**Background**

We make prosthetic components and sell them to orthopaedic workshops. They ask for a passive, single-axis hydraulic knee joint for people with an above-knee amputation who walk outdoors, use stairs and do not want to charge a battery. The workshop fits it between the socket and the shin tube and tunes it to the wearer.

**Goals**

- Carry a wearer of up to 150 kg.
- Resist a bending moment of 100 N m, from straight to 90 degrees, so that it also supports stairs and sitting down.
- Bend at least 115 degrees, for kneeling.
- Give high resistance in stance and low resistance in swing. The change must come by itself, and high resistance must be the resting state.
- Let the wearer choose normal, locked or free movement by hand.
- Let the workshop set stance, swing and extension resistance separately, with its usual 4 mm hexagon key.
- Let the workshop exchange the hydraulic unit without disturbing the connectors.

**Constraints**

- Both ends carry the standard four-sided male pyramid, for a receiver with four M8 set screws: flanks leaning 14 degrees, neck 13.6 mm, head about 17 mm across and 12 mm high. Each stands on a dome on which the receiver tilts.
- Length over both pyramids: 290 mm at most. Width: 85 mm at most, to fit under trousers.
- Mass: 1,000 g.
- Outdoor use in rain and fresh water, from -10 to 45 °C.
- Structural strength to ISO 10328.
- 1,500 knees a year, at a manufacturing cost below 300 dollars each.

---

**What the leg puts into the knee**

A wearer of 150 kg stands on the joint with 150 × 9.81 = 1,470 N. Late in stance that load acts at the forefoot. I take it 100 mm ahead of the shin, which gives 147 N m in the lower connector and tries to straighten the knee. The opposite case is the 100 N m that bends it, and the hydraulics must carry that. Since high resistance must be the resting state, something has to open the easy path, and it must close again unaided.

**One cylinder behind the axis**

A rotary vane on the knee axis would give the same torque at every angle. With a vane 40 mm wide between radii of 8 and 22 mm, 100 N m needs 100,000 / (40 × (22² - 8²) / 2) = 11.9 MPa, or 119 bar, sealed along straight edges and corners. A cylinder seals the same work with round seals, so I choose that.

Its rod eye sits 28 mm behind the knee axis and its foot pivot 160 mm below. When straight, the effective arm is 27.6 mm, so 100 N m puts 3.6 kN in the rod. On a 22 mm bore that is 95 bar. A 32 mm bore would need only 45 bar, but it pushes the valves beside it about 4.5 mm outward on each side. With the same clearances the knee would grow from 76 to about 85 mm and use up the whole width.

A 42 mm lever would lower the force too. It needs about 17 mm more stroke and takes 14 mm from the closed cylinder's room, so the knee would grow from 262 to about 293 mm. That is over the limit.

**The price of dead centre**

The three pivots line up at 90 degrees, where the arm vanishes. At 66 degrees it is 13.5 mm, and 100 N m already takes 7.4 kN. I set a relief valve at 200 bar, which is 20 × 380 mm² = 7.6 kN, to guard the frame.

Turning the lever back by 40 degrees would move dead centre to 130 degrees. But the stroke grows from 32 to 48 mm, and the ear's top rises to 26.5 mm above the axis, past the dome at 23.8 mm where the receiver sits. Raising the relief does not help: 100 N m at 80 degrees needs 17 kN and about 450 bar. The knee gives way near 90 degrees, and the wearer can fall. Thirty degrees are enough, so the lever must turn back by that much: the arm is then still 16.2 mm at 90 degrees, and 100 N m takes 162 bar. The flexion stop must move to 118 degrees, short of the new dead centre at 120.

Below the relief I can still shape the resistance. With one fixed orifice the torque falls with the cube of the arm, to 7 % at 70 degrees. So the stance oil also passes a 90 degree vee groove in the rod, which tapers from 0.6 to 0.1 mm deep and narrows as the rod goes in. The rod's bronze bush is honed to 0.01 mm of play, so that the groove does the metering.

**Opening swing without a battery**

The forefoot load presses the straight knee into a urethane bumper 40 mm ahead of the axis. Two degrees past straight, the piston lifts a small spool in the top cap and opens the swing path. The flow of continued bending holds the spool up, and a spring shuts it when bending slows. About 750 N on the bumper, or 30 N m, is the intended release. A hollow screw under the bumper adjusts it. The hard stop follows at 3 degrees.

Three identical needles set extension, stance and swing, each over three turns of a 4 mm key from behind. A collar round the rod turns 40 degrees each way. Its cam presses no valve pin for lock, one for normal and two for free movement.

**Where the displaced oil goes**

The rod displaces 78 mm² × 31.9 mm = 2.5 cm³. A rod through both ends would avoid that, but some 21 ml of oil still swells by about 0.8 ml between -10 and 45 °C. A sprung 24 mm piston under the bore takes both. Its 5 to 8 bar also push the rod out with about 40 to 60 N, which helps the shin forward. The oil stays inside the cylinder, so there are no hoses, and there are no cables.

**A hollow frame at 1,500 a year**

The frame wraps the cylinder in a shell of 50 mm radius. Milling it from bar would start with about 4.9 kg of aluminium for a part of less than half a kilogram. The cost aim decides for a gravity die casting in A356 on a sand core, heat treated to T6. It asks for 1.2 mm of stock on the faces that are machined, and for ribs that run down the sides into the pivot bosses. The thin walls are 3 mm. Panels, axle caps and knee cover are moulded in ASA.

The knee block, cylinder body, foot and cap are 7075, turned or milled: they need its strength, and the volume does not pay for forging dies.

**Connectors and pivots**

The pyramid's neck is a 13.6 mm square. At 147 N m its plain bending stress is 147,000 / (13.6³ / 6) = 351 MPa. That is too much for aluminium over a walking life, so it is titanium grade 5, which yields at about 830 MPa. One pyramid serves both ends. It is pressed in from inside up to a flange and cross-pinned.

The block turns on a hardened 12 mm axle of 440C in two sealed needle bearings. These are only 16 mm outside, which leaves 4 mm of block beneath them. The rod eye has a lined bush on an 8 mm pin of 420 steel: 7.6 kN over 8 × 12.2 mm is 78 MPa. At the foot, two 10 mm stub axles share the load in lined bushes, at 3.8 kN / (10 × 6.5 mm) = 58 MPa. Bearings, lined bushes, seals, balls and most screws are bought.

**Building it and taking it apart**

The cylinder is built, filled under vacuum and tested by itself. A shim under the rod eye sets the angle at which the spool opens. The frame receives its pyramid, bushes and bumper. The block, with its own pyramid and bearings, goes between the cheeks, and the axle is pressed in. The cylinder then swings in through the rear opening and is held by the stub axles and eye pin. Panels and pad come last. For service, those two pivots release the cylinder, and both pyramids stay put.

**Check against the brief**

- 150 kg and ISO 10328: to be tested. I estimate 145 MPa in the frame at the relief, against a yield of about 185, and 600 MPa in the eye pin, against 750. Neither figure covers fatigue. The standard's 3 million cycles must still be worked out for both parts and for the pyramid's neck, where the fillet raises the 351 MPa.
- 100 N m to 90 degrees: missed. By calculation it holds to about 66 degrees, with under 3 % in hand there; the relief then allows 66 N m at 75 degrees, 45 at 80 and none at 90.
- Bending: met, 130 degrees against 115. Past 90 the chambers change roles, so the wearer must select free movement to kneel, and to rise from kneeling or a low seat. Dead centre at 120 degrees, with the stop just before it, ends that and still leaves 118.
- Stance and swing: to be tested. The spool senses knee moment, not toe load. Someone who leans hard on a straight knee and then bends it briskly gets swing resistance. That can mean a fall, as with established hydraulic knees that release by moment. So the workshop sets the release with each wearer, and the instructions warn of this and advise lock for standing. Walking trials must show that it is enough. Until then the hazard stays open, and if they fail, the spool must also sense toe load.
- Three modes: met, but lock stops only bending, up to 90 degrees and within the relief's limit.
- Three separate settings with a 4 mm key: met.
- Exchange of the hydraulic unit: met. Both connectors stay in place, but the shim under the rod eye must be picked again.
- Standard pyramids: met at both ends, with flanks at 14 degrees, a 13.6 mm neck and a head about 17 mm across and 12.4 mm high.
- Length: met as drawn, 262 mm of 290. With the changes I expect 288 mm: 13 more for the stroke, 8 for a dome that still stands 9 mm above the metal beside it, 2 for the accumulator and 3 for the ports. The 2 mm left must be checked in the new layout. Width: met, 76 mm of 85 over the axle caps.
- Mass: missed. I estimate about 1,130 g dry, plus 18 g of oil. The changes add more: may it exceed 1,000 g?
- Water and temperature: to be tested. Sealed bearings, a membrane vent and thin oil with a high viscosity index serve them. But urethane stiffens in the cold and softens in the heat, which shifts the release. The bumper's force at -10 and 45 °C must be measured before its grade is fixed.
- Cost: not costed. The cast frame, the shared pyramid and needle, and the bought bearings serve it, but only quotes for 1,500 a year can show whether it stays below 300 dollars.

Two more weak spots need watching. The corner of the bore's floor, where the valve ports cut in, reaches an estimated 280 MPa at 200 bar, which uses up the 250 to 280 MPa that I expect it to stand for 100,000 cycles. A crack there can drop the wearer, so the ports must leave the corner and the body must pass a pressure-cycling test. And an error of 0.02 mm in the groove's depth changes the resistance near 70 degrees markedly, so that depth needs a tolerance, which the model lacks, and each cylinder a flow test.

The model that follows has none of these changes yet. The lever, the ports, the groove's tolerance, the fatigue sums, the tests and walking trials, the costing and the answer on mass hold up its release.

design.py (build123d, millimetres) builds the pieces and their assembly, and ends with product, the parts list, where each made piece names the folder of its shop programs. Its other words: bodies: what moves as one, the first standing still; joins: how the copies of a body hold; joints: a tree, each at 0 in the pose drawn; holds_by: the pair that keeps a setting, or hand, or load; flexible: thin and springy; stops: copies that meet at the end of a range; loops: pins that close a linkage; followers: pushed along until they touch; springs: their two ends; order: each copy with the way it comes from, and how far; show: about six seconds of the product at work; stands: false if it is held, hung or bolted down; mounted: what a wall, door or bench holds; bends: pressed aside as the other moves; part_of: the larger machine; carries: the load of its use; yearly: how many are made in a year; spec: the ratings, loads, sizes and flows of such a product; turn: leaves its place by turning; drives: what moves each axis; tolerances: datums, sizes and fits that matter, by piece. Part 1 of 3:

FILE: design.py
"""Passive single-axis prosthetic knee with a hydraulic stance and swing cylinder.

Knee coordinates: origin on the knee axis, x to the rear, y across, z up the leg.
Cylinder coordinates: origin on its foot pivot, z up the rod, x to the rear.
"""

from functools import cache
from math import acos, atan2, cos, degrees, hypot, radians, sin, sqrt, tan
from typing import NamedTuple

from build123d import *


# ---------------------------------------------------------------- axes
SHIN, LEVER = 160, 28  # knee axis to foot pivot, and to rod eye
FLEXION, BENT, LEAN = 130, 4, 31
HYPER, TRIP = 3, 2  # late in stance the load presses the knee past straight, into its bumper: the hard stop, and where the trigger opens


def span(flexion):
    """The cylinder's length between its pivots."""
    return hypot(SHIN - LEVER * sin(radians(flexion)), LEVER * cos(radians(flexion)))


DRAWN, TILT = span(BENT), degrees(atan2(LEVER * cos(radians(BENT)), SHIN - LEVER * sin(radians(BENT))))

# ---------------------------------------------------------------- frame: a body of revolution with two flats
FRAME_TOP, FRAME_END, FRAME_EDGE_R = 14.3, -213.5, 3
FRAME_RADII = [(48.1, 11.3), (49.1, 0), (50.2, -30), (49.3, -54), (46, -84), (41, -114), (35.3, -144), (31.9, -164), (28.8, -186)]
FRAME_DOME = [(22.2, -204), (9.6, FRAME_END)]
CHEEK_OUT, CHEEK_IN, STRUT_IN, CHEEK_CHAMFER = 37, 26.5, 32, 0.8
CHEEK_OUTLINE = [(-60, FRAME_TOP), (14, FRAME_TOP, 14), (15.2, -40, 500), (23.4, -116, 22), (45, -130.5), (45, -230), (-60, -230)]
FRAME_ROOM = [(44.1, 20), (44.1, 0), (45.2, -30, 300), (44.4, -58, 300), (39.6, -96, 300), (30, -148, 20), (29.9, -156, 20), (27.2, -175, 200), (25.2, -191, 14), (19, -203.2, 2.5), (15.5, -203.2, 1.5), (13.5, -198, 1), (0, -198)]
# Inside each side a rib grows down into the pivot's boss, behind the window from the hub on, and in front of it from lower down: (y, z) of its face, which clears the block's lug
REAR_RIB, FRONT_RIB, RIB_SPLIT_X, RIB_END = [(30, 0), (30, -31, 200), (CHEEK_IN, -100, 200)], [(STRUT_IN, -104), (CHEEK_IN, -137, 30)], -6, -180
BARB_ROOM, BARB_ROOM_END, REAR_WALL, REAR_WALL_HALF = 1.2, -101, 3, 20  # the rib stands back from the side panel's hooks; the wall between the ribs is thinner
FRONT_WALL_HALF, FRONT_WALL_ENDS, FRONT_WALL_RIM = 25.5, (-164, -106), 2  # the lower front wall is as thin as the rear one, outside a rim round the panel's ledge
HUB_R, HUB_FRONT, SHOULDER_Z = 11, -30.5, -1  # raised faces inside the cheeks
STOP_Z, STOP_FACE, STOP_OUT, CAST_STOCK = 5.5, (-18, -29), 29, 1.2  # the flexion stop: a ledge in each cheek, and the part of it that the block's lug covers
STOP_CUT_D, STOP_CUT_T, STOP_CUT_X, STOP_CUT_Y = 20, 3, (-19, -26.8), 21.2  # the ledge is faced from below
WINDOW = [(-11, -20.8), (-4, -24.8), (2.7, -44), (10, -72.8), (14.5, -101.8), (15.9, -131.2), (15.4, -141.1), (12.8, -146.3), (7.1, -148.8), (0.2, -146.7),
          (-6.7, -140.9), (-13.4, -131.2), (-19.8, -111.9), (-23.3, -92.5), (-24.6, -73.3), (-22.4, -44.4), (-18.1, -25.5)]
FRONT_EDGE = [(31.6, 3.5), (31, -15), (29.7, -35), (27.4, -54), (24.7, -74), (22.3, -93), (19.4, -113), (15.4, -131), (10, -139), (0, -142)]
PANEL_WALL, PANEL_GAP, GATE_GAP, LEDGE, FRONT_LEDGE, BRIDGE_END = 2, 0.3, 0.65, 1.8, 2.8, -29
HOOKS, HOOK_L, HOOK_END, HOOK_T, HOOK_GAP, HOOK_BARB = [(-38, -1), (-97, 1)], 18, 4, 1.3, 0.45, 0.75  # the z of a barb and the way to its root
HOOK_LOW, HOOK_CATCH, HOOK_SLIT = STRUT_IN - 2.5, STRUT_IN - 0.25, 1
TONGUE_W, TONGUE_T, TONGUE_ROOT, TONGUE_X, TONGUE_Z, TONGUE_END = 6, 1.5, -34.5, -30.7, -138.3, -142  # at the front panel's tip
CAP_R, CAP_TIP_R, CAP_TIP_X, CAP_SCREW_X, CAP_FLOOR, CAP_T, CAP_GAP = 9.4, 6, -26.1, -21, 35, 3, 0.4
PIVOT_BOSS_D, PIVOT_BOSS_IN, PIVOT_D, PIVOT_BUSH_W, PIVOT_FLANGE, PLUG_D = 18, 22.7, 10, 7, 1, 12
PLUG_GROOVE_D, PLUG_GROOVE_Y, PLUG_GROOVE_W = 13, 28.8, 1.5
PAD_SCREW_Y, PAD_SCREW_Z, PAD_BOSS_X, PAD_BOSS_D, PAD_SPOT_X, PAD_SEAT_X, SPOT_D = 15, -4.5, -36.2, 7, -43.2, -49, 6
PAD_AXIS_X, PAD_REAR, PAD_GROOVES = -8, -28, (5, 11.5, 18)
PAD_RADII = [(43.2, -38), (45.5, -32), (45.7, -16), (44.5, 0), (43.3, 11), (41.3, 15.8), (38.5, 18.1), (33, 19.1)]
PAD_EDGE = [(32.4, 24), (32.1, 12), (30.2, 3.5), (25.3, -5.6), (19.8, -15), (14, -24.6), (7.5, -33.5), (0, -36.6)]
BUMPER_X, BUMPER_W, BUMPER_L = -40, 6.3, 17.3  # its pocket
BUMPER_T, BUMPER_GRIP, PLATE_T, PLATE_GAP, KEY_WAY_D, SHELF_HALF = 10.5, 0.15, 3, 0.25, 4.8, 11
GUSSET_IN, GUSSET_OUT, GUSSET_END = 11.7, 17, -17  # on each side a gusset ties the bumper's shelf to the pad's boss
TRIGGER_THREAD, TRIGGER_PITCH, TRIGGER_SET = 8, 1, 0.5  # as set, the screw holds the plate so far off its floor: half a turn each way gives a release at 19 to 41 N m

# ---------------------------------------------------------------- knee block, its cover and the pyramids
BLOCK_HALF, EAR_HALF, EAR_R, EAR_ROOT, EAR_SLOPE = 25.5, 21, 8.5, 16, 27
BLOCK_TOP, SEAM, LOBE_BOTTOM, LOBE_FRONT, LEG_IN = 14.8, -7.5, -12, -11, 16
BALL_R, COVER_WALL = 37, 2
NOSE_R, NOSE_HALF, NOSE_ROOT, NOSE_SLOPE = 42.6, 10.5, -34, [(-44, 0), (-30, BLOCK_TOP)]  # its underside rises by HYPER, and so lands flat on the frame's shelf
SHELF_TOP = SEAM * cos(radians(HYPER)) + NOSE_ROOT * sin(radians(HYPER))
BUMPER_TOP = SEAM + (NOSE_ROOT - BUMPER_X) * tan(radians(HYPER))
PLATE_Z = BUMPER_TOP - BUMPER_T - PLATE_T
SHELF_FLOOR = PLATE_Z - TRIGGER_SET  # no setting lets the unloaded knee go more than 0.7 degrees past straight
SLOT_W, SLOT_FRONT, COVER_SLOT_FRONT = 15.3, 13, 11
DOME_X, DOME_R, DOME_TOP, DOME_FLAT_R = -7, 27, 23.8, 9.6
DOME_Z = DOME_TOP - sqrt(DOME_R**2 - DOME_FLAT_R**2)
COVER_REAR = [(32, SEAM), (28.5, -15, 30), (23.5, -29, 6), (14, -37)]
COVER_STEP_X, COVER_STEP_Y, COVER_STEP = 12, (15, 19), 0.5  # a sunk band on each side of its back
COVER_SCREWS, COVER_SCREW_SEAT = [(-23.5, 18), (-23.5, -18)], -3.5
BLOCK_POCKET_TOP, EAR_HOLLOW_X, EAR_HOLLOW_Y, EAR_HOLLOW_D, EAR_HOLLOW_TOP = 9.5, 16.5, 12.7, 6, 8
BLOCK_POCKETS = [(-33, 10.5, 10.7, BLOCK_POCKET_TOP), (-19.5, -11, 23, BLOCK_POCKET_TOP), (-29.5, -20, 13.8, 12.3)]  # front, rear, half the width and ceiling
EAR_CHAMFER, LEAD_IN = 1.4, 0.4
AXLE_D, AXLE_BORE, AXLE_THREAD, AXLE_HEAD_D, AXLE_HEAD_T, AXLE_SCREW_L = 11.995, 9, 10, 15, 1.2, 5.5  # h5
AXLE_SEATS, AXLE_FIT = {-1: 11.9, 1: 12.2}, 0.03  # left and right: the axle is pressed in cold from the right, and its raceway touches neither seat
BEARING_D, BEARING_BORE, BEARING_W, BEARING_SEAT_D = 16, 12.025, 14, 15.975  # HK 1214 2RS, and its R6 seat in light alloy
WASHER_D, WASHER_SUNK, WASHER_PLAY = 21, 0.8, 0.04  # each is pressed into the block, and leaves this play to its cheek; one is picked for each knee, in steps of 0.05, for 0.05 to 0.1 in all
WASHER_T = CHEEK_IN - BLOCK_HALF + WASHER_SUNK - WASHER_PLAY
PIN_D, BUSH_D, BUSH_W, SPACER_D = 8, 10, 15, 14  # at the rod eye
RUN, MATCHED, PRESS = 0.03, 0.01, 0.05  # the play of ground and lined fits, and of those that are honed to their mate and hold oil with no seal; the interference of bushes
# Male pyramid of the modular prosthetic adapter system, for a receiver with four M8 set screws
PYRAMID_D, PYRAMID_NECK, PYRAMID_FILLET, PYRAMID_FLANK, PYRAMID_H, PYRAMID_CROWN_D = 20, 13.6, 3, 14, 12.4, 13
PYRAMID_SUNK, PYRAMID_FIT, PYRAMID_HEAD_D, PYRAMID_ROOT = DOME_TOP - BLOCK_POCKET_TOP, 0.04, 19.7, 0.4  # its shank
FLANGE_D, FLANGE_T, FLANGE_FLATS, FLANGE_ROOM_D, CROSS_PIN_Z, CROSS_PIN_D, CROSS_PIN_L = 26, 3, 21, 29, -11.7, 3, 26

# ---------------------------------------------------------------- cylinder
BORE, ROD_D, BORE_FLOOR, BORE_FILLET, BORE_TOP = 22, 10, 24, 2, 67.6
BODY_BOTTOM, BODY_TOP, BODY_D, BODY_FLAT, NECK_D, NECK_BLEND, SPIGOT_D, SPIGOT_END = 7.5, 85, 45, 21.5, 43, 4, 27, 3.6
BLOCK_FACE, BLOCK_FRONT_R, BLOCK_SIDE, BLOCK_TAPER = 25.2, 24.2, 24.2, 14  # the valve block
VALVE_BLOCK = [(BODY_D, 50.3), (65, 55.3), (65, 72.3), (NECK_D, 80.3, NECK_BLEND)]
ACC_BORE, ACC_ROOF, ACC_TOP, ACC_H, ACC_POCKET_D, ACC_POCKET, ACC_STOP = 24, 20.6, 17.3, 7, 17.6, 4.5, 3.2  # accumulator
GLAND_D, GLAND_THREAD, GLAND_SEAL_D, GLAND_SEAL_Z, GALLERY_D, GALLERY = 25, 28, 28.4, 82.6, 28.2, (77, 78.6)
STANCE_GALLERY_D, STANCE_GALLERY, GLAND_STEP = 26.3, (72.5, 73.9), (71.8, 72.9)  # a second gallery, under the trigger's, feeds the rod's bush
STANCE_WAY_D, STANCE_WAY_ANGLE, SWING_WAY_D, SWING_WAY_ANGLE = 1.2, 33, 2.5, 47  # from the two flexion needles to their galleries
RIB_W, RIB_PITCH = 4, 5.6
RIB_SLOTS = [((-1, 0, 1), 14.3, 12, 45.5), ((-2, 2), 13.4, 21.5, 45.5)]  # behind: the numbers of the slots from the middle, the x of their floor, their lower and upper end
# In front the barrel is milled down in two steps, which leave 2.4 of wall on the main bore, and metal round the foot's screws and the detent
FRONT_FLOORS, FRONT_HALF, FRONT_OPEN, FRONT_CORNER = (-15, -13.4), 7.6, 27, 3.2
FRONT_ENDS, FRONT_STEP_ENDS, FRONT_SHOULDERS = (10, 72), (29.5, 64), (19.5, 51)
DRAIN_R, DRAIN_D, DRAIN_SLOTS = 17.9, 4.6, {1: ((-1, 0, 1), 48.5), -1: ((-1, 0, 1, 2), 71.5)}  # from under the collar down into the slots and the front's hollow
SIDE_SLOTS, SIDE_SLOT_W, SIDE_SLOT_FLOOR = [(-2.5, 22, 63), (2.5, 30, 54)], 3, 19.5  # x, lower and upper end
SIDE_DRAIN_Y, SIDE_DRAIN_END = 18, 38  # one more runs down behind each side's slots, and ends above the accumulator's cross way
NEEDLE_Y, NEEDLE_LOW, NEEDLE_HIGH = 14.2, 59, 68
NEEDLES = [(-NEEDLE_Y, NEEDLE_LOW), (NEEDLE_Y, NEEDLE_LOW), (NEEDLE_Y, NEEDLE_HIGH)]  # extension, stance, swing
NEEDLE_PITCH, NEEDLE_TRAVEL, NEEDLE_OPENINGS = 0.5, 1.5, (0.55, 0.12, 0.8)  # three turns; how far each is set open
DIAL_D, DIAL_HOLE_D, RETAINER_X, DOG_D = 6.2, 8, 22.8, 2
DIAL_THREAD_END, DIAL_FLOOR, NEEDLE_BORE, NEEDLE_FLOOR, NEEDLE_SEAT_D, NEEDLE_TAPER = 17.6, 16.85, 5, 10.6, 3.3, 5
KEY_AF, KEY_DEPTH, TICKS, TICK_DEPTH = 4, 2.5, 12, 0.2
PORT_X, RISER_X, RISER_Y, UPPER_PORT, PORT_D, SMALL_PORT_D, WAY_D = 12, 7.2, 15.8, 68.3, 3, 2, 3.3  # oil ways
CROSS_X, CROSS_Y, CROSS_Z, CROSS_D, CROSS_SPOT_D, ACC_AT = -10.5, 15.3, 33, 2.5, 6, (-5, -16)  # to the accumulator; the cross way's plug is sunk to where it has 2.2 of wall
FLUTE_ANGLE, FLUTE_STEP, FLUTE_STEP_H, FLUTE_WIDE, FLUTE_FINE = -30, 66, 2, (6, 0.2), (2, 0.12)  # the cushion's flute: diameter and depth of its two steps
RISER_ANGLE = degrees(atan2(RISER_Y, RISER_X))
SCALLOP_D, SCALLOP_OFF, SCALLOP_Z, SCALLOP_H = 20, 5.7, 25.3, 2  # from the bore to each check valve
STEM_BORE, CHECK_D, CHECK_ROOF, BALL_D, BALL_ROOF, BALL_LIFT = 4, 6.2, 28, 5, 48, 1.3
VALVE_PLUG_D, SEAT_D, SEAT_L, SEAT_TOP, WAY_PLUG_D, FILL_THREAD, FILL_BALL_D, FILL_SEAT_D = 7, 6.6, 4, 32, 4, 4, 3, 2
DETENT_R, DETENT_ANGLE, DETENT_D, DETENT_L, DETENT_NOSE, DETENT_DEPTH, COLLAR_PIN_ANGLE, COLLAR_PIN_D = 17.7, 222, 4, 13, 1.6, 30.5, -37, 3
FOOT_D, FOOT_BOTTOM, FOOT_SEAT, FOOT_RIM, FOOT_BOSS, PILOT_L = 45, -10.5, 1.5, 1.5, 7.5, 6
FOOT_TUBE_D, FOOT_FLOOR, FOOT_END, VENT_D, VENT_T, DRAW_HOLE_D = 20.6, -21, -24, 6, 2, 4.5  # the accumulator spring's tube
FOOT_SCREWS = [(sx * 14.5, sy * 10) for sx in (1, -1) for sy in (1, -1)]
FOOT_NOTCH_W, FOOT_NOTCH_H = 6, 3
CAP_BOTTOM, CAP_UNDER, CAP_TOP, CAP_D, STEM_D, GUIDE_Z, GUIDE_L = 69.5, 104.7, 112, 45.6, 30, 68, 16
GUIDE_D, GUIDE_CHAMBER_D, GUIDE_CHAMBER = 12, 10.4, (70, 78)  # the rod's bush, and the chamber between its two lands
METER_DEEP, METER_SHALLOW, METER_TAPER, METER_SPARE = 0.6, 0.1, 40, 0.5  # the rod's metering groove: its depths, its taper of 1 in 40, and what stays in the chamber at dead centre
ROD_SEAL_D, ROD_SEAL_Z, ROD_SEAL_W, WIPER_D, WIPER_SUNK, WIPER_H = 14, 103, 3, 16, 3.6, 4.5
TRIGGER_X, TRIGGER_PORT, TRIGGER_LIFT, TRIGGER_ROOF, THROAT_D, THROAT_L, THROAT_SEAT_D = -8.9, 78.3, 5.5, 94.2, 3.2, 0.8, 4.4
CAP_FLANGE_Z, CAP_SEAT, SPANNER_R, SPANNER_D, CROWN_HOLLOW_D = 103, 107, 12, 3, 40  # under the cap's cover
CROWN_SCREW_R, CROWN_SCREW_ANGLES, CROWN_SCREW_D, CROWN_SCREW_SEAT, CROWN_SPOT_D = 12.5, (50, 80, 130), 2.5, 110.2, 5.2  # on each side
NOTCH_ANGLE, NOTCH_W, NOTCH_R = -60, 3, 21.3  # in the cover's rim
EYE_SHANK_D, EYE_SHANK_END, EYE_W, ROD_L, ROD_STUD = 11.2, 17, 8.2, 77.5, 8.1  # at dead centre the wiper's lip stays 0.6 under the rod's lead-in
EYE_HUB_W = 13  # over the eye's two hubs, which back its bush
SHIM_T = 0.5  # under the eye; it is picked for each knee, in steps of 0.05, so that the trigger opens within 0.1 degree of TRIP
PISTON_H, ROD_PILOT, PISTON_WEB, RELIEF_SEAT, RELIEF_SEAT_D, RELIEF_BALL_D, RELIEF_PORT, RELIEF_ROOF = 10.5, 5, 3, 2, 1.4, 4, 3.5, 40  # from the piston's top
PISTON_RECESS_D, PISTON_RECESS = 13, 1.5  # room for the end of the rod's bush
COLLAR_BOTTOM, COLLAR_TOP, COLLAR_D, COLLAR_IN, COLLAR_RIBS, COLLAR_RIB_DEPTH, COLLAR_BAND = 85.4, 104.5, 46, 41, 64, 0.6, 1.6
TAB_ROOT, TAB_OUT, TAB_W, TAB_R, TAB_BEVEL, BUMP_D, BUMP_H, BUMP_PITCH, MODE_TURN = 21, 27.1, 7, 2.8, 0.6, 4, 0.4, 5.2, 40
WEB_Z, WEB_T, CAM_Z, CAM_FLAT, CAM_RAMP_END, DETENT_CREST, DETENT_APEX = 89, 2.4, 87.2, (14, 87), 100, 85.5, 90

POINT = tan(radians(31))  # a twist drill's cone: height over radius
PISTON_TOP = DRAWN - EYE_SHANK_END - SHIM_T - ROD_L


def on_ball(ball, hole):
    """How far from a ball's centre the edge of a seat or spring with that bore lies."""
    return sqrt(ball**2 - hole**2) / 2


def seated(ball, chamber, hole):
    """A seated ball's centre, past the end of its drilled chamber."""
    return (chamber - hole) / 2 * POINT - on_ball(ball, hole)


SEATED_Z, EXTENSION_BALL_Z = BALL_ROOF + seated(BALL_D, CHECK_D, STEM_BORE), CHECK_ROOF + seated(BALL_D, SEAT_D, STEM_BORE)
FLEXION_BALL_Z, LOCK_BALL_Z = SEAT_TOP + on_ball(BALL_D, STEM_BORE), SEATED_Z - BALL_LIFT
DETENT_SLOPE = atan2(DETENT_APEX - DETENT_CREST, DETENT_R * radians(MODE_TURN / 2))
DETENT_TOP = DETENT_APEX - DETENT_NOSE * (1 / cos(DETENT_SLOPE) - 1) - (DETENT_D / 2 - DETENT_NOSE) * tan(DETENT_SLOPE)
TRIGGER_FLOOR = TRIGGER_PORT - PORT_D / 2 - (span(-TRIP) - span(0))


class Coil(NamedTuple):
    wire: float
    outer: float
    active: float
    free: float
    fitted: float


CHECK_COIL_IN, RELIEF_COIL_IN = 4.2, 2.8
CHECK_SPRING_OFF, RELIEF_BALL_Z = on_ball(BALL_D, CHECK_COIL_IN), RELIEF_SEAT + on_ball(RELIEF_BALL_D, RELIEF_SEAT_D)
RELIEF_SPRING_Z, DETENT_SPRING_Z, TRIGGER_LAND = RELIEF_BALL_Z + on_ball(RELIEF_BALL_D, RELIEF_COIL_IN), BODY_TOP - DETENT_DEPTH - 0.06, 7.5
# Compression springs
ACC_SPRING = Coil(2.7, 17, 7.5, 45.5, ACC_TOP - ACC_H + ACC_POCKET - FOOT_FLOOR)  # shot peened, with ground ends; holds the oil at 5 to 8 bar, which drives the rod out with 40 to 62 N
CHECK_SPRING = Coil(0.3, CHECK_COIL_IN + 0.6, 12, 12.2, LOCK_BALL_Z - FLEXION_BALL_Z - 2 * CHECK_SPRING_OFF)  # opens at 0.12 bar
RELIEF_SPRING = Coil(0.9, RELIEF_COIL_IN + 1.8, 30, 43, RELIEF_ROOF + 0.12 - RELIEF_SPRING_Z)  # opens at 200 bar
TRIGGER_SPRING = Coil(0.25, 3.4, 14, 16.5, TRIGGER_ROOF + 0.12 - TRIGGER_FLOOR - TRIGGER_LAND)
DETENT_SPRING = Coil(0.7, 3.9, 19, 26, DETENT_TOP - DETENT_L - DETENT_SPRING_Z)
VALVE_FLOOR = EXTENSION_BALL_Z - CHECK_SPRING_OFF - CHECK_SPRING.fitted


# ---------------------------------------------------------------- sketches and tools that several pieces share
def rounded(corners):
    """For each corner (u, v) its point, and for each (u, v, radius) the three points of its arc."""
    spots, runs = [Vector(*c[:2]) for c in corners], []
    for k, corner in enumerate(corners):
        here = spots[k]
        if len(corner) < 3:
            runs.append([here])
            continue
        back, on = (spots[k - 1] - here).normalized(), (spots[(k + 1) % len(spots)] - here).normalized()
        half = acos(back.dot(on)) / 2
        lead = corner[2] / tan(half)
        runs.append([here + back * lead, here + (back + on).normalized() * corner[2] * (1 / sin(half) - 1), here + on * lead])
    return runs


def outline(corners, plane=Plane.XY):
    """A closed sketch through corners (u, v) or (u, v, radius)."""
    runs, edges = rounded(corners), []
    for run, following in zip(runs, runs[1:] + runs[:1]):
        if len(run) == 3:
            edges.append(Edge.make_three_point_arc(*run))
        if (following[0] - run[-1]).length > 1e-6:
            edges.append(Edge.make_line(run[-1], following[0]))
    return plane * Face(Wire(edges))


def oblong(length, width, radius, plane=Plane.XY):
    return outline([(sx * length / 2, sy * width / 2, radius) for sx, sy in ((1, 1), (-1, 1), (-1, -1), (1, -1))], plane)


def section(profile):
    """The half section of a turned piece, from (diameter, z) or (diameter, z, radius)."""
    return outline([(d / 2, *rest) for d, *rest in profile], Plane.XZ)


def groove(land, floor, ends):
    """Going down a turned piece."""
    return [(land, ends[1]), (floor, ends[1]), (floor, ends[0]), (land, ends[0])]


def across(y):
    """The side view's plane (x, z), moved to y."""
    return Plane((0, y, 0), x_dir=(1, 0, 0), z_dir=(0, -1, 0))


def ahead(x):
    """The front view's plane (y, z), moved to x."""
    return Plane.YZ.offset(x)


def peg(at, along, d, length):
    return Solid.make_cylinder(d / 2, length, Plane(at, z_dir=along))


def slab(x0, x1, y0, y1, z0, z1):
    return Solid.make_box(abs(x1 - x0), abs(y1 - y0), abs(z1 - z0), Plane((min(x0, x1), min(y0, y1), min(z0, z1))))


def polar(r, angle, z=0):
    return Vector(r * cos(radians(angle)), r * sin(radians(angle)), z)


def hexagon(flats, plane):
    return outline([tuple(polar(flats / sqrt(3), 60 * k))[:2] for k in range(6)], plane)


class Drilling(NamedTuple):
    """A drilled hole; a thread is drawn at its major diameter, sunk is the diameter of a lead-in, and a flat one has no point."""

    at: tuple
    along: tuple
    d: float
    depth: float
    tap: float = 0
    tap_depth: float = 0
    reamed: bool = False
    sunk: float = 0
    flat: bool = False

    def tool(self):
        plain = [(self.sunk + 0.02, -0.01), (self.d, (self.sunk - self.d) / 2)] if self.sunk else [(self.d, -0.01)]
        mouth = [(self.tap, -0.01), (self.tap, self.tap_depth), (self.d, self.tap_depth)] if self.tap else plain
        profile = [(0, -0.01), *mouth, (self.d, self.depth), (0, self.depth + (0 if self.flat else self.d / 2 * POINT))]
        return Plane(self.at, z_dir=self.along) * Solid.revolve(section(profile), 360, Axis.Z)


def countersink(at, along, head, hole, length):
    """For a lead-in, or an ISO 10642 head that lies flush at that point."""
    return Plane(at, z_dir=along) * Solid.revolve(section([(0, 0), (head, 0), (hole, (head - hole) / 2), (hole, length), (0, length)]), 360, Axis.Z)


def lead_in(at, along, d):
    return countersink(at, along, d + 2 * LEAD_IN, d - 1, 1)


@cache
def shin(under=0.0):
    """The frame's round body, or the one that lies so far under its skin."""
    wall = [Vector(r - under, 0, z) for r, z in FRAME_RADII]
    middle, end = (Vector(r - under, 0, z) for r, z in FRAME_DOME)
    top = Vector(wall[0].X - FRAME_EDGE_R, 0, FRAME_TOP)
    edges = [Edge.make_line((0, 0, FRAME_TOP), top), Edge.make_tangent_arc(top, (1, 0, 0), wall[0]), Edge.make_spline(wall),
             Edge.make_three_point_arc(wall[-1], middle, end), Edge.make_line(end, (0, 0, FRAME_END)), Edge.make_line((0, 0, FRAME_END), (0, 0, FRAME_TOP))]
    return Solid.revolve(Face(Wire(edges)), 360, Axis.Z)


@cache
def skin(under=0.0):
    """The same with its two flats."""
    return shin(under) & slab(-60, 60, under - CHEEK_OUT, CHEEK_OUT - under, -230, 30)


@cache
def window_edge(inset=0.0):
    edge = Edge.make_spline([Vector(*p) for p in WINDOW], periodic=True)
    spots = [edge.position_at(k / 72) + edge.tangent_at(k / 72).cross(Vector(0, 0, 1)) * inset for k in range(72)]
    return Edge.make_spline(spots, periodic=True)


def window(inset, y):
    return across(y) * Face(Wire([window_edge(inset)]))


def shield(edge, inset, x):
    """An outline in the front view: straight on top, with curved sides that meet below."""
    side = Edge.make_spline([Vector(*p) for p in edge] + [Vector(-y, z) for y, z in edge[-2::-1]])
    spots = [side.position_at(k / 40) + side.tangent_at(k / 40).cross(Vector(0, 0, 1)) * inset for k in range(41)]
    spots[0], spots[-1] = (Vector(p.X, edge[0][1] - inset) for p in (spots[0], spots[-1]))
    return ahead(x) * Face(Wire([Edge.make_spline(spots), Edge.make_line(spots[-1], spots[0])]))


def teardrop(grow, plane):
    lean = acos((CAP_R - CAP_TIP_R) / -CAP_TIP_X)
    big, small = CAP_R + grow, CAP_TIP_R + grow
    a, b = Vector(-big * cos(lean), big * sin(lean)), Vector(CAP_TIP_X - small * cos(lean), small * sin(lean))
    c, d = Vector(b.X, -b.Y), Vector(a.X, -a.Y)
    edges = [Edge.make_line(a, b), Edge.make_three_point_arc(b, (CAP_TIP_X - small, 0), c), Edge.make_line(c, d), Edge.make_three_point_arc(d, (big, 0), a)]
    return plane * Face(Wire(edges))


def pyramid_seat(at, along):
    """The bore for a pyramid's shank, with room for the fillet under its flange."""
    step, wide = PYRAMID_SUNK - PYRAMID_ROOT, PYRAMID_D + 2 * PYRAMID_ROOT
    return Plane(at, z_dir=along) * Solid.revolve(section([(0, -1), (PYRAMID_D, -1), (PYRAMID_D, step), (wide, step), (wide, PYRAMID_SUNK + 1), (0, PYRAMID_SUNK + 1)]), 360, Axis.Z)


def cross_pin_hole(x, y, z):
    """It is reamed through seat and pyramid together, after pressing."""
    return Drilling((x, y, z), (0, -1, 0), CROSS_PIN_D - 0.02, y + CROSS_PIN_L / 2 + 0.6, reamed=True)


def bumper_outline(grow, x=0, z=0):
    return oblong(BUMPER_W + 2 * grow, BUMPER_L + 2 * grow, BUMPER_W / 2 + grow, Plane((x, 0, z)))


# ---------------------------------------------------------------- frame and what it carries
def hub_outline(y):
    """The raised face inside a cheek; its front ledge is the flexion stop."""
    ledge = STOP_Z - CAST_STOCK
    corners = [(sqrt(HUB_R**2 - SHOULDER_Z**2), SHOULDER_Z), (20, SHOULDER_Z), (20, 20), (HUB_FRONT, 20), (HUB_FRONT, ledge), (-sqrt(HUB_R**2 - ledge**2), ledge)]
    edges = [Edge.make_line(a, b) for a, b in zip(corners, corners[1:])] + [Edge.make_three_point_arc(corners[-1], (0, -HUB_R), corners[0])]
    return across(y) * Face(Wire(edges))


def shelf_face(z):
    """The machined face round the bumper, which is the hard stop in extension."""
    front, side = BUMPER_X - BUMPER_W / 2 - 0.05, SHELF_HALF + 0.2
    return outline([(front, -side, 3), (-30, -side, 3), (-30, side, 3), (front, side, 3)], Plane.XY.offset(z))


@cache
def frame_form():
    """The frame's outside, before it is hollowed."""
    with BuildPart() as form:
        extrude(outline(CHEEK_OUTLINE, across(0)), CHEEK_OUT, both=True)
        chamfer(form.edges().group_by(Axis.Y)[0] + form.edges().group_by(Axis.Y)[-1], CHEEK_CHAMFER)
        add(shin(), mode=Mode.INTERSECT)
    return form.part


@cache
def strut_rib():
    """The right one."""
    with BuildPart() as rib:
        for face, way in ((REAR_RIB, 1), (FRONT_RIB, -1)):
            extrude(outline([*face, (CHEEK_IN, RIB_END), (CHEEK_OUT, RIB_END), (CHEEK_OUT, face[0][1])], ahead(RIB_SPLIT_X)), 50, dir=(way, 0, 0))
        run_out = outline([(CHEEK_OUT, 0), (CHEEK_OUT, BARB_ROOM_END + 10), (CHEEK_OUT - 15, BARB_ROOM_END - 20), (CHEEK_OUT - 15, 0)], ahead(RIB_SPLIT_X - 1))
        add(Solid.extrude(window(LEDGE - BARB_ROOM, 0), (0, 40, 0)) & Solid.extrude(run_out, (50, 0, 0)), mode=Mode.SUBTRACT)
    return rib.part


@cache
def frame_room(stock=0.0):
    """The hollow inside the frame, which the sand core forms; stock stays on the hubs and the bosses."""
    with BuildPart() as room:
        revolve(outline([(0, 20), *FRAME_ROOM], Plane.XZ), Axis.Z)
        add(shin(REAR_WALL) & slab(0, 60, -REAR_WALL_HALF, REAR_WALL_HALF, -158, -100))
        rim = Solid.extrude(shield(FRONT_EDGE, -FRONT_WALL_RIM, 0), (-60, 0, 0))
        add((shin(REAR_WALL) & slab(-60, 0, -FRONT_WALL_HALF, FRONT_WALL_HALF, *FRONT_WALL_ENDS)) - rim)
        Box(120, 2 * STRUT_IN, 500, mode=Mode.INTERSECT)
        add([strut_rib(), mirror(strut_rib(), Plane.XZ, mode=Mode.PRIVATE)], mode=Mode.SUBTRACT)
        for side in (1, -1):
            extrude(hub_outline(side * (CHEEK_IN - stock)), 8, dir=(0, side, 0), mode=Mode.SUBTRACT)
            add(peg((0, side * (PIVOT_BOSS_IN - stock), -SHIN), (0, side, 0), PIVOT_BOSS_D, 12), mode=Mode.SUBTRACT)
            add(peg((PAD_BOSS_X, side * PAD_SCREW_Y, PAD_SCREW_Z), (-1, 0, 0), PAD_BOSS_D, 12), mode=Mode.SUBTRACT)
            gusset = [(SHELF_HALF, GUSSET_END), (GUSSET_OUT, PAD_SCREW_Z), (GUSSET_IN, PAD_SCREW_Z), (SHELF_HALF, SHELF_TOP + CAST_STOCK)]
            extrude(outline([(side * y, z) for y, z in gusset], ahead(PAD_BOSS_X)), 12, dir=(-1, 0, 0), mode=Mode.SUBTRACT)
        shelf = outline([(-50, -SHELF_HALF), (BUMPER_X + 6, -SHELF_HALF, 2), (BUMPER_X + 6, SHELF_HALF, 2), (-50, SHELF_HALF)], Plane.XY.offset(BRIDGE_END))
        add(Solid.extrude(shelf, (0, 0, SHELF_TOP + CAST_STOCK - BRIDGE_END)) - Solid.make_sphere(BALL_R + 0.6), mode=Mode.SUBTRACT)
    return room.part


def side_rebates():
    return Solid.extrude(window(0, -50), (0, 100, 0)) - skin(PANEL_WALL)


def front_opening():
    return Solid.extrude(shield(FRONT_EDGE, FRONT_LEDGE, -20), (-40, 0, 0)) & slab(-60, 0, -40, 40, -160, BRIDGE_END)


def front_rebate():
    return Solid.extrude(shield(FRONT_EDGE, 0, -20), (-40, 0, 0)) - shin(PANEL_WALL)


@cache
def frame_casting(stock=0.0):
    with BuildPart() as frame:
        add(frame_form())
        add(frame_room(stock), mode=Mode.SUBTRACT)
        # side windows, each with a ledge for its panel
        extrude(window(LEDGE, 0), 50, both=True, mode=Mode.SUBTRACT)
        add(side_rebates(), mode=Mode.SUBTRACT)
        # front window, with a ledge too
        add(front_opening(), mode=Mode.SUBTRACT)
        add(front_rebate(), mode=Mode.SUBTRACT)
    return frame.part


PIN_WAY_D, PIN_WAY_Y, PIN_SPOT_Y = 4, 22.2, 13.6  # the pin's way starts on a spot face in the dome, ends in one on the pyramid's boss, and drains the gutter round it
FRAME_PIN_HOLE = cross_pin_hole(0, PIN_SPOT_Y, FRAME_END - CROSS_PIN_Z)


def make_frame():
    with BuildPart() as frame:
        add(frame_casting())
        add(peg((0, -40, -SHIN), (0, 1, 0), PLUG_D, 80), mode=Mode.SUBTRACT)
        for side in (1, -1):
            extrude(teardrop(CAP_GAP, across(side * CAP_FLOOR)), 3, dir=(0, side, 0), mode=Mode.SUBTRACT)
            add([peg((0, 0, 0), (0, side, 0), AXLE_SEATS[side], 40), lead_in((0, side * CAP_FLOOR, 0), (0, -side, 0), AXLE_SEATS[side])], mode=Mode.SUBTRACT)
            add(peg((CAP_SCREW_X, side * 30, 0), (0, side, 0), 3, 10), mode=Mode.SUBTRACT)  # M3
            add(peg((0, side * PLUG_GROOVE_Y, -SHIN), (0, side, 0), PLUG_GROOVE_D, PLUG_GROOVE_W), mode=Mode.SUBTRACT)
            seat = (PAD_SPOT_X, side * PAD_SCREW_Y, PAD_SCREW_Z)
            add([peg(seat, (-1, 0, 0), SPOT_D, 10), peg(seat, (1, 0, 0), 3, 9)], mode=Mode.SUBTRACT)  # M3 for the pad
            ledge = Plane((sum(STOP_CUT_X) / 2, side * STOP_CUT_Y, STOP_Z))
            extrude(oblong(STOP_CUT_X[0] - STOP_CUT_X[1] + STOP_CUT_D, STOP_CUT_D, STOP_CUT_D / 2, ledge), STOP_CUT_T, dir=(0, 0, -1), mode=Mode.SUBTRACT)
        # the shelf's face, the bumper's pocket and the trigger screw's M8 x 1
        extrude(shelf_face(SHELF_TOP), -SHELF_TOP, dir=(0, 0, 1), mode=Mode.SUBTRACT)
        extrude(bumper_outline(0, BUMPER_X, SHELF_FLOOR), -SHELF_FLOOR, dir=(0, 0, 1), mode=Mode.SUBTRACT)
        half = TRIGGER_THREAD / 2
        add([peg((BUMPER_X, 0, BRIDGE_END - 1), (0, 0, 1), TRIGGER_THREAD, -BRIDGE_END), slab(BUMPER_X, BUMPER_X + 12, -half, half, SHELF_FLOOR, 0)], mode=Mode.SUBTRACT)
        add([pyramid_seat((0, 0, FRAME_END), (0, 0, 1)), peg((0, 0, FRAME_END + PYRAMID_SUNK), (0, 0, 1), FLANGE_ROOM_D, 2)], mode=Mode.SUBTRACT)
        add(peg((0, PIN_WAY_Y, FRAME_PIN_HOLE.at[2]), (0, 1, 0), SPOT_D, 6), mode=Mode.SUBTRACT)
        add([peg(FRAME_PIN_HOLE.at, (0, 1, 0), PIN_WAY_D, 15), FRAME_PIN_HOLE.tool()], mode=Mode.SUBTRACT)
    return frame.part


def hooks():
    """The snap arms of a side panel lie along the window's edge: (x, z) at the barb's two ends, then at the root's, and the way that the barb points."""
    spots = [window_edge(LEDGE + HOOK_GAP).position_at(k / 600) for k in range(601)]
    found = []
    for z, run in HOOKS:
        for way in (1, -1):
            flank = [p for p in spots if (p.X - WINDOW[0][0]) * way > 0]
            tip, root = (min(flank, key=lambda p: abs(p.Y - level)) for level in (z, z + run * HOOK_L))
            found.append(([tip + (root - tip) * length / HOOK_L for length in (0, HOOK_END, HOOK_L - HOOK_END, HOOK_L)], way))
    return found


def along_hook(profile, ends, way, side=1):
    """A solid from (outward, y) corners, between two stations of a snap arm."""
    return Solid.make_loft([outline([(p.X + way * u, side * y) for u, y in profile], Plane.XY.offset(p.Y)).outer_wire() for p in ends], ruled=True)


HOOK_HIGH = CHEEK_OUT - PANEL_WALL - HOOK_SLIT


def make_right_panel():
    with BuildPart() as panel:
        extrude(window(PANEL_GAP, 20), 20, dir=(0, 1, 0))
        add(skin(), mode=Mode.INTERSECT)
        add(skin(PANEL_WALL), mode=Mode.SUBTRACT)
        add(slab(-30, 30, 0, 40, WINDOW[0][1] - GATE_GAP, 0), mode=Mode.SUBTRACT)  # a flat for the gate
        reach, inside = HOOK_GAP + HOOK_BARB, CHEEK_OUT - PANEL_WALL / 2
        arm = [(0, HOOK_HIGH), (-0.1, HOOK_LOW), (0.1 - HOOK_T, HOOK_LOW), (-HOOK_T, HOOK_HIGH)]
        barb = [(-0.5, HOOK_CATCH), (reach, HOOK_CATCH), (reach, HOOK_CATCH - 0.3), (-0.1, HOOK_LOW), (-0.5, HOOK_LOW)]
        post = [(0, inside), (0, HOOK_HIGH), (-HOOK_T, HOOK_HIGH), (-HOOK_T, inside)]
        for stations, way in hooks():
            add([along_hook(arm, stations[::3], way), along_hook(barb, stations[:2], way), along_hook(post, stations[2:], way)])
    return panel.part


def make_left_panel():
    with BuildPart() as panel:
        add(mirror(make_right_panel(), Plane.XZ, mode=Mode.PRIVATE))
    return panel.part


def tongue_room():
    return slab(TONGUE_ROOT, TONGUE_X + 0.6, -TONGUE_W / 2, TONGUE_W / 2, -160, TONGUE_Z)


def make_front_panel():
    with BuildPart() as panel:
        extrude(shield(FRONT_EDGE, PANEL_GAP, -20), 40, dir=(-1, 0, 0))
        add(shin(), mode=Mode.INTERSECT)
        add(shin(PANEL_WALL), mode=Mode.SUBTRACT)
        add(slab(-60, 0, -40, 40, FRONT_EDGE[0][1] - GATE_GAP, 10), mode=Mode.SUBTRACT)  # room for the gate's scar
        # a tongue at the tip hooks behind the ledge, and the pad's two screws hold the top
        root, back = TONGUE_Z + TONGUE_T, TONGUE_X + TONGUE_T
        tongue = [(TONGUE_ROOT - 1, TONGUE_Z), (TONGUE_X, TONGUE_Z), (TONGUE_X, TONGUE_END + 0.8), (TONGUE_X + 0.5, TONGUE_END), (back, TONGUE_END), (back, root), (TONGUE_ROOT - 1, root + 0.1)]
        add(tongue_room(), mode=Mode.SUBTRACT)
        extrude(outline(tongue, across(0)), TONGUE_W / 2, both=True)
        for side in (1, -1):
            add(peg((PAD_SPOT_X, side * PAD_SCREW_Y, PAD_SCREW_Z), (-1, 0, 0), SPOT_D - 0.4, 8) & shin(1))
            add(peg((-40, side * PAD_SCREW_Y, PAD_SCREW_Z), (-1, 0, 0), 3.4, 15), mode=Mode.SUBTRACT)
    return panel.part


@cache
def pad_form(under=0.0):
    wall = [Vector(r - under * (z < 17), 0, z - under * (z > 15)) for r, z in PAD_RADII]
    crown, foot = Vector(0, 0, wall[-1].Z + 1), Vector(0, 0, wall[0].Z)
    edges = [Edge.make_spline(wall), Edge.make_line(wall[-1], crown), Edge.make_line(crown, foot), Edge.make_line(foot, wall[0])]
    return Pos(PAD_AXIS_X, 0, 0) * Solid.revolve(Face(Wire(edges)), 360, Axis.Z)


def pad_room():
    """Room in the pad's top for the knee's ball, the block's nose and the trigger screw's key."""
    nose = outline([(-30, -13), (-42.8, -11.5, 2), (-42.8, 11.5, 2), (-30, 13)], Plane.XY.offset(10))
    return peg((0, 0, 10), (0, 0, 1), 2 * BALL_R + 1, 25) + Solid.extrude(nose, (0, 0, 25))


def make_kneecap_pad():
    with BuildPart() as pad:
        loft([shield(PAD_EDGE, 0.4, -56), shield(PAD_EDGE, -0.4, PAD_REAR)], ruled=True)
        add(pad_form(), mode=Mode.INTERSECT)
        add(shin(-0.02), mode=Mode.SUBTRACT)
        add(pad_room(), mode=Mode.SUBTRACT)
        for side in (1, -1):
            add([slab(-60, -38, side * y - 0.6, side * y + 0.6, 3 + y / 3, 25) - pad_form(0.5) for y in PAD_GROOVES], mode=Mode.SUBTRACT)
            spot = (PAD_SEAT_X, side * PAD_SCREW_Y, PAD_SCREW_Z)
            add([peg(spot, (-1, 0, 0), 7, 8), peg(spot, (1, 0, 0), 3.4, 8)], mode=Mode.SUBTRACT)
    return pad.part


def make_axle_cap():
    with BuildPart() as cap:
        extrude(teardrop(0, Plane.XY), CAP_T, dir=(0, 0, 1), taper=1)
        fillet(cap.edges().group_by(Axis.Z)[-1], 0.7)
        add(peg((0, 0, 0), (0, 0, 1), AXLE_HEAD_D + 0.8, AXLE_HEAD_T + 0.2), mode=Mode.SUBTRACT)  # room for the axle's screw
        add(countersink((CAP_SCREW_X, 0, CAP_T), (0, 0, -1), 6.8, 3.4, 4), mode=Mode.SUBTRACT)
    return cap.part


PLUG_FOOT, PLUG_RIM, PLUG_CROWN, PLUG_BEAD_Z, PLUG_BEAD = 28.9, 3.8, 5.3, 1, 0.4
PLUG_ROOF = PLUG_CROWN - 1.5  # its hollow clears the pivot screw's head

def make_pivot_plug():
    with BuildPart() as plug:
        with BuildSketch(Plane.XZ):
            with BuildLine():
                r = PLUG_D / 2
                bead = [(r - 0.3, 0), (r + PLUG_BEAD, PLUG_BEAD_Z), (r, PLUG_BEAD_Z + 0.25)]  # snaps into the groove in the bore
                Polyline((0, PLUG_ROOF), (r - 1.9, PLUG_RIM - 0.7), (r - 0.8, 0), *bead, (r, PLUG_RIM))
                TangentArc((0, PLUG_CROWN), (r, PLUG_RIM), tangent=(1, 0))
                Line((0, PLUG_CROWN), (0, PLUG_ROOF))
            make_face()
        revolve(axis=Axis.Z)
    return plug.part


BUMPER_WAIST = BUMPER_T - 3  # it grips its pocket here, and tapers below


def make_bumper():  # urethane, 50 Shore D: 750 N, or 30 N m, presses it to the trigger's release. Its hole lets the key down to the trigger screw, and gives it room to bulge
    with BuildPart() as bumper:
        loft([bumper_outline(BUMPER_GRIP - 0.2), bumper_outline(BUMPER_GRIP, z=BUMPER_WAIST)], ruled=True)
        extrude(bumper_outline(BUMPER_GRIP, z=BUMPER_WAIST), BUMPER_T - BUMPER_WAIST, dir=(0, 0, 1))
        add(peg((0, 0, 0), (0, 0, 1), KEY_WAY_D, BUMPER_T), mode=Mode.SUBTRACT)
    return bumper.part


def plate_outline():
    """The pocket's oblong, wider round the key's hole."""
    end, half, middle = BUMPER_L / 2 - PLATE_GAP, BUMPER_W / 2 - PLATE_GAP, TRIGGER_THREAD / 2 - PLATE_GAP
    flank = [(half, -end, half), (half, -2.6, 1.5), (middle + 0.3, 0, 3), (half, 2.6, 1.5), (half, end, half)]
    return outline(flank + [(-x, -y, r) for x, y, r in flank])


def make_bumper_plate():
    with BuildPart() as plate:
        extrude(plate_outline(), PLATE_T, dir=(0, 0, 1))
        add(peg((0, 0, 0), (0, 0, 1), KEY_WAY_D, PLATE_T), mode=Mode.SUBTRACT)
    return plate.part


# The pyramid is one piece with its shank. It is pressed in from the inside up to its flange, in a fixture that holds its flanks square to the knee's axis, and then pinned.
# The receiver's set screws draw the flange tight and the receiver down onto the dome.
FLANGE_Z, PYRAMID_SHANK_D = -PYRAMID_SUNK - FLANGE_T, PYRAMID_D + PYRAMID_FIT
PYRAMID_SHANK = [(FLANGE_D, FLANGE_Z), (FLANGE_D, -PYRAMID_SUNK), (PYRAMID_SHANK_D, -PYRAMID_SUNK, PYRAMID_ROOT), (PYRAMID_SHANK_D, -0.8), (PYRAMID_HEAD_D, 0)]
PYRAMID_CROWN = [(PYRAMID_HEAD_D, PYRAMID_H - (PYRAMID_HEAD_D - PYRAMID_CROWN_D) / 2 * tan(radians(30)), 1.5), (PYRAMID_CROWN_D, PYRAMID_H, 8), (0, PYRAMID_H)]
PYRAMID_HOLLOW = Drilling((0, 0, FLANGE_Z), (0, 0, 1), 15, 9.5)  # it ends well below the neck
PYRAMID_RECESSES = [Drilling((0, 0, PYRAMID_H), (0, 0, -1), d, depth) for d, depth in ((9, 3.5), (3, 18))]  # right through, so that it drains
PYRAMID_PIN_HOLE = cross_pin_hole(0, FLANGE_FLATS / 2, CROSS_PIN_Z)


def pyramid_side(plane):
    """Two opposite flanks, which run into the shank's face in a full fillet."""
    lean = radians(PYRAMID_FLANK)
    root = PYRAMID_NECK / 2 + PYRAMID_FILLET * (1 - (1 + sin(lean)) / cos(lean))
    flank = [(15, -20), (15, 0), (root, 0, PYRAMID_FILLET), (root + 15 * tan(lean), 15)]
    return outline(flank + [(-u, *rest) for u, *rest in flank[::-1]], plane)


def make_pyramid():
    with BuildPart() as pyramid:
        revolve(section([(0, FLANGE_Z), *PYRAMID_SHANK, *PYRAMID_CROWN]), Axis.Z)
        Box(40, FLANGE_FLATS, 60, mode=Mode.INTERSECT)  # the flange passes between the block's bearings
        for plane in (across(0), ahead(0)):
            extrude(pyramid_side(plane), 15, both=True, mode=Mode.INTERSECT)
        for hole in (PYRAMID_HOLLOW, *PYRAMID_RECESSES, PYRAMID_PIN_HOLE):
            add(hole.tool(), mode=Mode.SUBTRACT)
    return pyramid.part


# ---------------------------------------------------------------- knee block
BLOCK_FRONT = sqrt(BALL_R**2 - SEAM**2)
BLOCK_PIN_HOLE = cross_pin_hole(DOME_X, BLOCK_HALF, DOME_TOP + CROSS_PIN_Z)
# The flexion stop: a leg under each side of the block carries a lug, whose face lands flat on the ledge in the cheek.
LUG_ROOT, LUG_TIP = (Vector(x, STOP_Z).rotate(Axis.Z, FLEXION) for x in STOP_FACE)
LUG_HEEL, LUG_TOE = (Vector(EAR_ROOT, p.Y + (EAR_ROOT - p.X) * tan(radians(FLEXION - 90))) for p in (LUG_ROOT, LUG_TIP))
LEG_ROOT = LUG_ROOT + (LUG_ROOT - LUG_TIP) * (LOBE_BOTTOM - LUG_ROOT.Y) / (LUG_ROOT - LUG_TIP).Y
LUG = [(p.X, p.Y) for p in (LUG_HEEL, LUG_TOE, LUG_TIP, LUG_ROOT)]
LEG = [(EAR_ROOT, LOBE_BOTTOM), *LUG[1:3], (LEG_ROOT.X, LOBE_BOTTOM, 6), (LOBE_FRONT, LOBE_BOTTOM), (LOBE_FRONT, SEAM), (EAR_ROOT, SEAM)]
NOSE_UNDER = [(NOSE_ROOT, SEAM), (NOSE_SLOPE[0][0], SEAM + (NOSE_ROOT - NOSE_SLOPE[0][0]) * tan(radians(HYPER)))]


def block_plan(z, nose=True, inset=0.0):
    """The block seen from above: round in front, with the ears set in behind a hollow blend."""
    side, ear, blend, front = BLOCK_HALF - inset, EAR_HALF - inset, BLOCK_HALF - EAR_HALF, BLOCK_FRONT
    edges, rear = [], LEVER + EAR_R + 1
    for s in (1, -1):
        corner = Vector(-sqrt(front**2 - side**2), s * side) if nose else Vector(-50, s * side)
        start, end = Vector(EAR_ROOT - inset, s * side), Vector(EAR_ROOT - inset + blend, s * ear)
        middle = Vector(end.X, s * side) + polar(blend, -135 * s)
        edges += [Edge.make_line(corner, start), Edge.make_three_point_arc(start, middle, end), Edge.make_line(end, (rear, s * ear)), Edge.make_line((rear, s * ear), (rear, 0))]
        if nose:
            hollow = Vector(-sqrt((front + 4.5) ** 2 - (NOSE_HALF + 4.5) ** 2), s * (NOSE_HALF + 4.5))
            root, flank, tip = hollow.normalized() * front, hollow - Vector(0, 4.5 * s), Vector(-sqrt(NOSE_R**2 - NOSE_HALF**2), s * NOSE_HALF)
            edges += [Edge.make_three_point_arc(corner, (corner + root).normalized() * front, root), Edge.make_tangent_arc(flank, (1, 0, 0), root),
                      Edge.make_line(flank, tip), Edge.make_tangent_arc((-NOSE_R, 0, 0), (0, s, 0), tip)]
        else:
            edges.append(Edge.make_line(corner, (-50, 0)))
    return Plane.XY.offset(z) * Face(Wire(edges))


def block_side(y):
    """The block seen from the side, without its dome."""
    tangent = Vector(LEVER, 0) + polar(EAR_R, 90 - EAR_SLOPE)
    shoulder = (tangent.X - (BLOCK_TOP - tangent.Y) / tan(radians(EAR_SLOPE)), BLOCK_TOP)
    under = (LEVER + sqrt(EAR_R**2 - SEAM**2), SEAM)
    corners = [under, (EAR_ROOT, SEAM), (EAR_ROOT, LOBE_BOTTOM), (LOBE_FRONT, LOBE_BOTTOM), (LOBE_FRONT, SEAM), *NOSE_UNDER, *NOSE_SLOPE, shoulder, tangent]
    edges = [Edge.make_line(a, b) for a, b in zip(corners, corners[1:])] + [Edge.make_three_point_arc(tangent, (LEVER + EAR_R, 0), under)]
    return across(y) * Face(Wire(edges))


def ear_outline(y, inset):
    """The ear's round end and its sloping top, run on forward."""
    r, middle = EAR_R - inset, Vector(LEVER, 0)
    top, under = middle + polar(r, 90 - EAR_SLOPE), middle + polar(r, -75)
    corners = [top, top + polar(90, 180 - EAR_SLOPE), (-60, -40), (under.X, -40), under]
    return across(y) * Face(Wire([Edge.make_line(a, b) for a, b in zip(corners, corners[1:])] + [Edge.make_three_point_arc(under, middle + polar(r, 0), top)]))


def rod_slot(front, z, grow=0.0):
    half = SLOT_W / 2 + grow
    return outline([(50, -half), (50, half), (front - grow, half, 4.5), (front - grow, -half, 4.5)], Plane.XY.offset(z))


def block_pocket(front, rear, half, top):
    return oblong(rear - front, 2 * half, 4.2, Plane(((front + rear) / 2, 0, top)))


EAR_HOLLOWS = [Drilling((EAR_HOLLOW_X, s * EAR_HOLLOW_Y, LOBE_BOTTOM), (0, 0, 1), EAR_HOLLOW_D, EAR_HOLLOW_TOP - LOBE_BOTTOM) for s in (1, -1)]


def make_knee_block():
    with BuildPart() as block:
        extrude(block_side(0), 30, both=True)
        extrude(block_plan(-20), 40, dir=(0, 0, 1), mode=Mode.INTERSECT)
        flank, past = EAR_HALF - EAR_CHAMFER, BLOCK_HALF + 0.5  # the bevel round the ears
        loft([ear_outline(-past, past - flank), ear_outline(-flank, -0.001), ear_outline(flank, -0.001), ear_outline(past, past - flank)], ruled=True, mode=Mode.INTERSECT)
        add((Pos(DOME_X, 0, DOME_Z) * Solid.make_sphere(DOME_R)) & slab(-40, 30, -30, 30, BLOCK_TOP, DOME_TOP))
        extrude(rod_slot(SLOT_FRONT, -20), 50, dir=(0, 0, 1), mode=Mode.SUBTRACT)
        for side in (1, -1):
            extrude(outline(LEG, across(side * LEG_IN)), BLOCK_HALF - LEG_IN, dir=(0, side, 0))
            extrude(outline(LUG, across(side * BLOCK_HALF)), STOP_OUT - BLOCK_HALF, dir=(0, side, 0))
            floor = (0, side * (BLOCK_HALF - WASHER_SUNK), 0)
            add([peg(floor, (0, side, 0), WASHER_D, 1), lead_in(floor, (0, -side, 0), BEARING_SEAT_D), lead_in((LEVER, side * EAR_HALF, 0), (0, -side, 0), PIN_D)], mode=Mode.SUBTRACT)
        add(peg((0, -30, 0), (0, 1, 0), BEARING_SEAT_D, 60), mode=Mode.SUBTRACT)
        add(peg((LEVER, -30, 0), (0, 1, 0), PIN_D, 60), mode=Mode.SUBTRACT)
        # pockets and the pyramid's seat
        for pocket in BLOCK_POCKETS:
            extrude(block_pocket(*pocket), 30, dir=(0, 0, -1), mode=Mode.SUBTRACT)
        add([pyramid_seat((DOME_X, 0, DOME_TOP), (0, 0, -1)), *[hole.tool() for hole in (BLOCK_PIN_HOLE, *EAR_HOLLOWS)]], mode=Mode.SUBTRACT)
        for x, y in COVER_SCREWS:
            add([peg((x, y, COVER_SCREW_SEAT), (0, 0, 1), 6, 30), peg((x, y, -10), (0, 0, 1), 3.2, 10)], mode=Mode.SUBTRACT)
    return block.part


@cache
def cover_form(under=0.0):
    """The ball under the block, or its inside."""
    with BuildPart() as form:
        Sphere(BALL_R - under)
        loft([block_plan(SEAM + 1, False, under), block_plan(-40, False, under + 0.6)], ruled=True, mode=Mode.INTERSECT)
        rear = [(c[0] - under * 1.1, *c[1:]) for c in COVER_REAR]
        top = SEAM + (under > 0)
        extrude(outline([(-50, top), (rear[0][0] + (top - SEAM) * 0.47, top), *rear[1:], (rear[-1][0], -45), (-50, -45)], across(0)), 30, both=True, mode=Mode.INTERSECT)
    return form.part


def lobe_notch():
    """Room for the block's hub and legs; its ends lean, as the mould shuts on them."""
    gap = 0.4
    corners = [(LOBE_FRONT - 1.2, 0), (EAR_ROOT + 1.8, 0), (EAR_ROOT + gap, LUG_TIP.Y - gap), (LUG_TIP.X - gap, LUG_TIP.Y - gap), (LEG_ROOT.X - 3 * gap, LOBE_BOTTOM - gap), (LOBE_FRONT - gap, LOBE_BOTTOM - gap)]
    return outline(corners, across(0))


def cover_bevel(y, inset):
    """The cover's back, moved forward: the ears' bevel runs on down its edges."""
    rear = [(x - inset, *rest) for x, *rest in COVER_REAR]
    return outline([(-60, SEAM + 1), (rear[0][0] + 0.47, SEAM + 1), *rear[1:], (rear[-1][0], -45), (-60, -45)], across(y))


def make_knee_cover():
    with BuildPart() as cover:
        add(cover_form())
        flank, past = EAR_HALF - EAR_CHAMFER - 0.2, BLOCK_HALF + 0.5
        loft([cover_bevel(-past, past - flank), cover_bevel(-flank, -0.01), cover_bevel(flank, -0.01), cover_bevel(past, past - flank)], ruled=True, mode=Mode.INTERSECT)
        for side in (1, -1):
            add(slab(COVER_STEP_X, 40, *(side * y for y in COVER_STEP_Y), -45, SEAM) - Solid.make_sphere(BALL_R - COVER_STEP), mode=Mode.SUBTRACT)
        add(cover_form(COVER_WALL), mode=Mode.SUBTRACT)
        for x, y in COVER_SCREWS:
            with BuildPart(mode=Mode.PRIVATE) as boss:
                with BuildSketch(Plane((x, y, SEAM))):
                    SlotCenterPoint(polar(4, degrees(atan2(y, x))), (0, 0), 6)
                extrude(amount=-20, taper=-1)
                Sphere(BALL_R - 1, mode=Mode.INTERSECT)
                Box(80, 2 * BLOCK_HALF - 2, 80, mode=Mode.INTERSECT)
            add(boss.part)
            add(Solid.make_cone(1.2, 1.1, 10, Plane((x, y, SEAM), z_dir=(0, 0, -1))), mode=Mode.SUBTRACT)
        extrude(lobe_notch(), 30, both=True, mode=Mode.SUBTRACT)
        loft([rod_slot(COVER_SLOT_FRONT, SEAM + 1), rod_slot(COVER_SLOT_FRONT, -40, 0.6)], ruled=True, mode=Mode.SUBTRACT)
    return cover.part


AXLE_TAPPED = CAP_FLOOR - AXLE_SCREW_L - 1.5
AXLE_SMALL_D, AXLE_LARGE_D = (AXLE_SEATS[side] + AXLE_FIT for side in (-1, 1))
AXLE_END = [(AXLE_BORE, AXLE_TAPPED), (AXLE_THREAD, AXLE_TAPPED), (AXLE_THREAD, CAP_FLOOR)]
AXLE_OUTSIDE = [(AXLE_LARGE_D - 0.6, CAP_FLOOR), (AXLE_LARGE_D, CAP_FLOOR - 0.3), (AXLE_LARGE_D, CHEEK_IN + 0.6), (AXLE_D, CHEEK_IN),
                (AXLE_D, 0.8 - CHEEK_IN), (AXLE_SMALL_D, 0.3 - CHEEK_IN), (AXLE_SMALL_D, 0.8 - CAP_FLOOR), (AXLE_SMALL_D - 0.4, -CAP_FLOOR)]


def make_knee_axle():
    with BuildPart() as axle:
        revolve(section(AXLE_END + AXLE_OUTSIDE + [(d, -z) for d, z in AXLE_END[::-1]]), Axis.Z)
    return axle.part


# From its head's underside. One seats on each end of the axle, M10 x 1, and so ties the cheeks together.
AXLE_SCREW = [(0, -AXLE_SCREW_L), (AXLE_THREAD - 1.2, -AXLE_SCREW_L), (AXLE_THREAD, 0.6 - AXLE_SCREW_L), (AXLE_THREAD, -1.2), (AXLE_THREAD - 1.3, -1.2), (AXLE_THREAD - 1.3, 0),
              (AXLE_HEAD_D, 0), (AXLE_HEAD_D, AXLE_HEAD_T), (0, AXLE_HEAD_T)]
SOCKET_AF, SOCKET_DEPTH = 5, 3.5
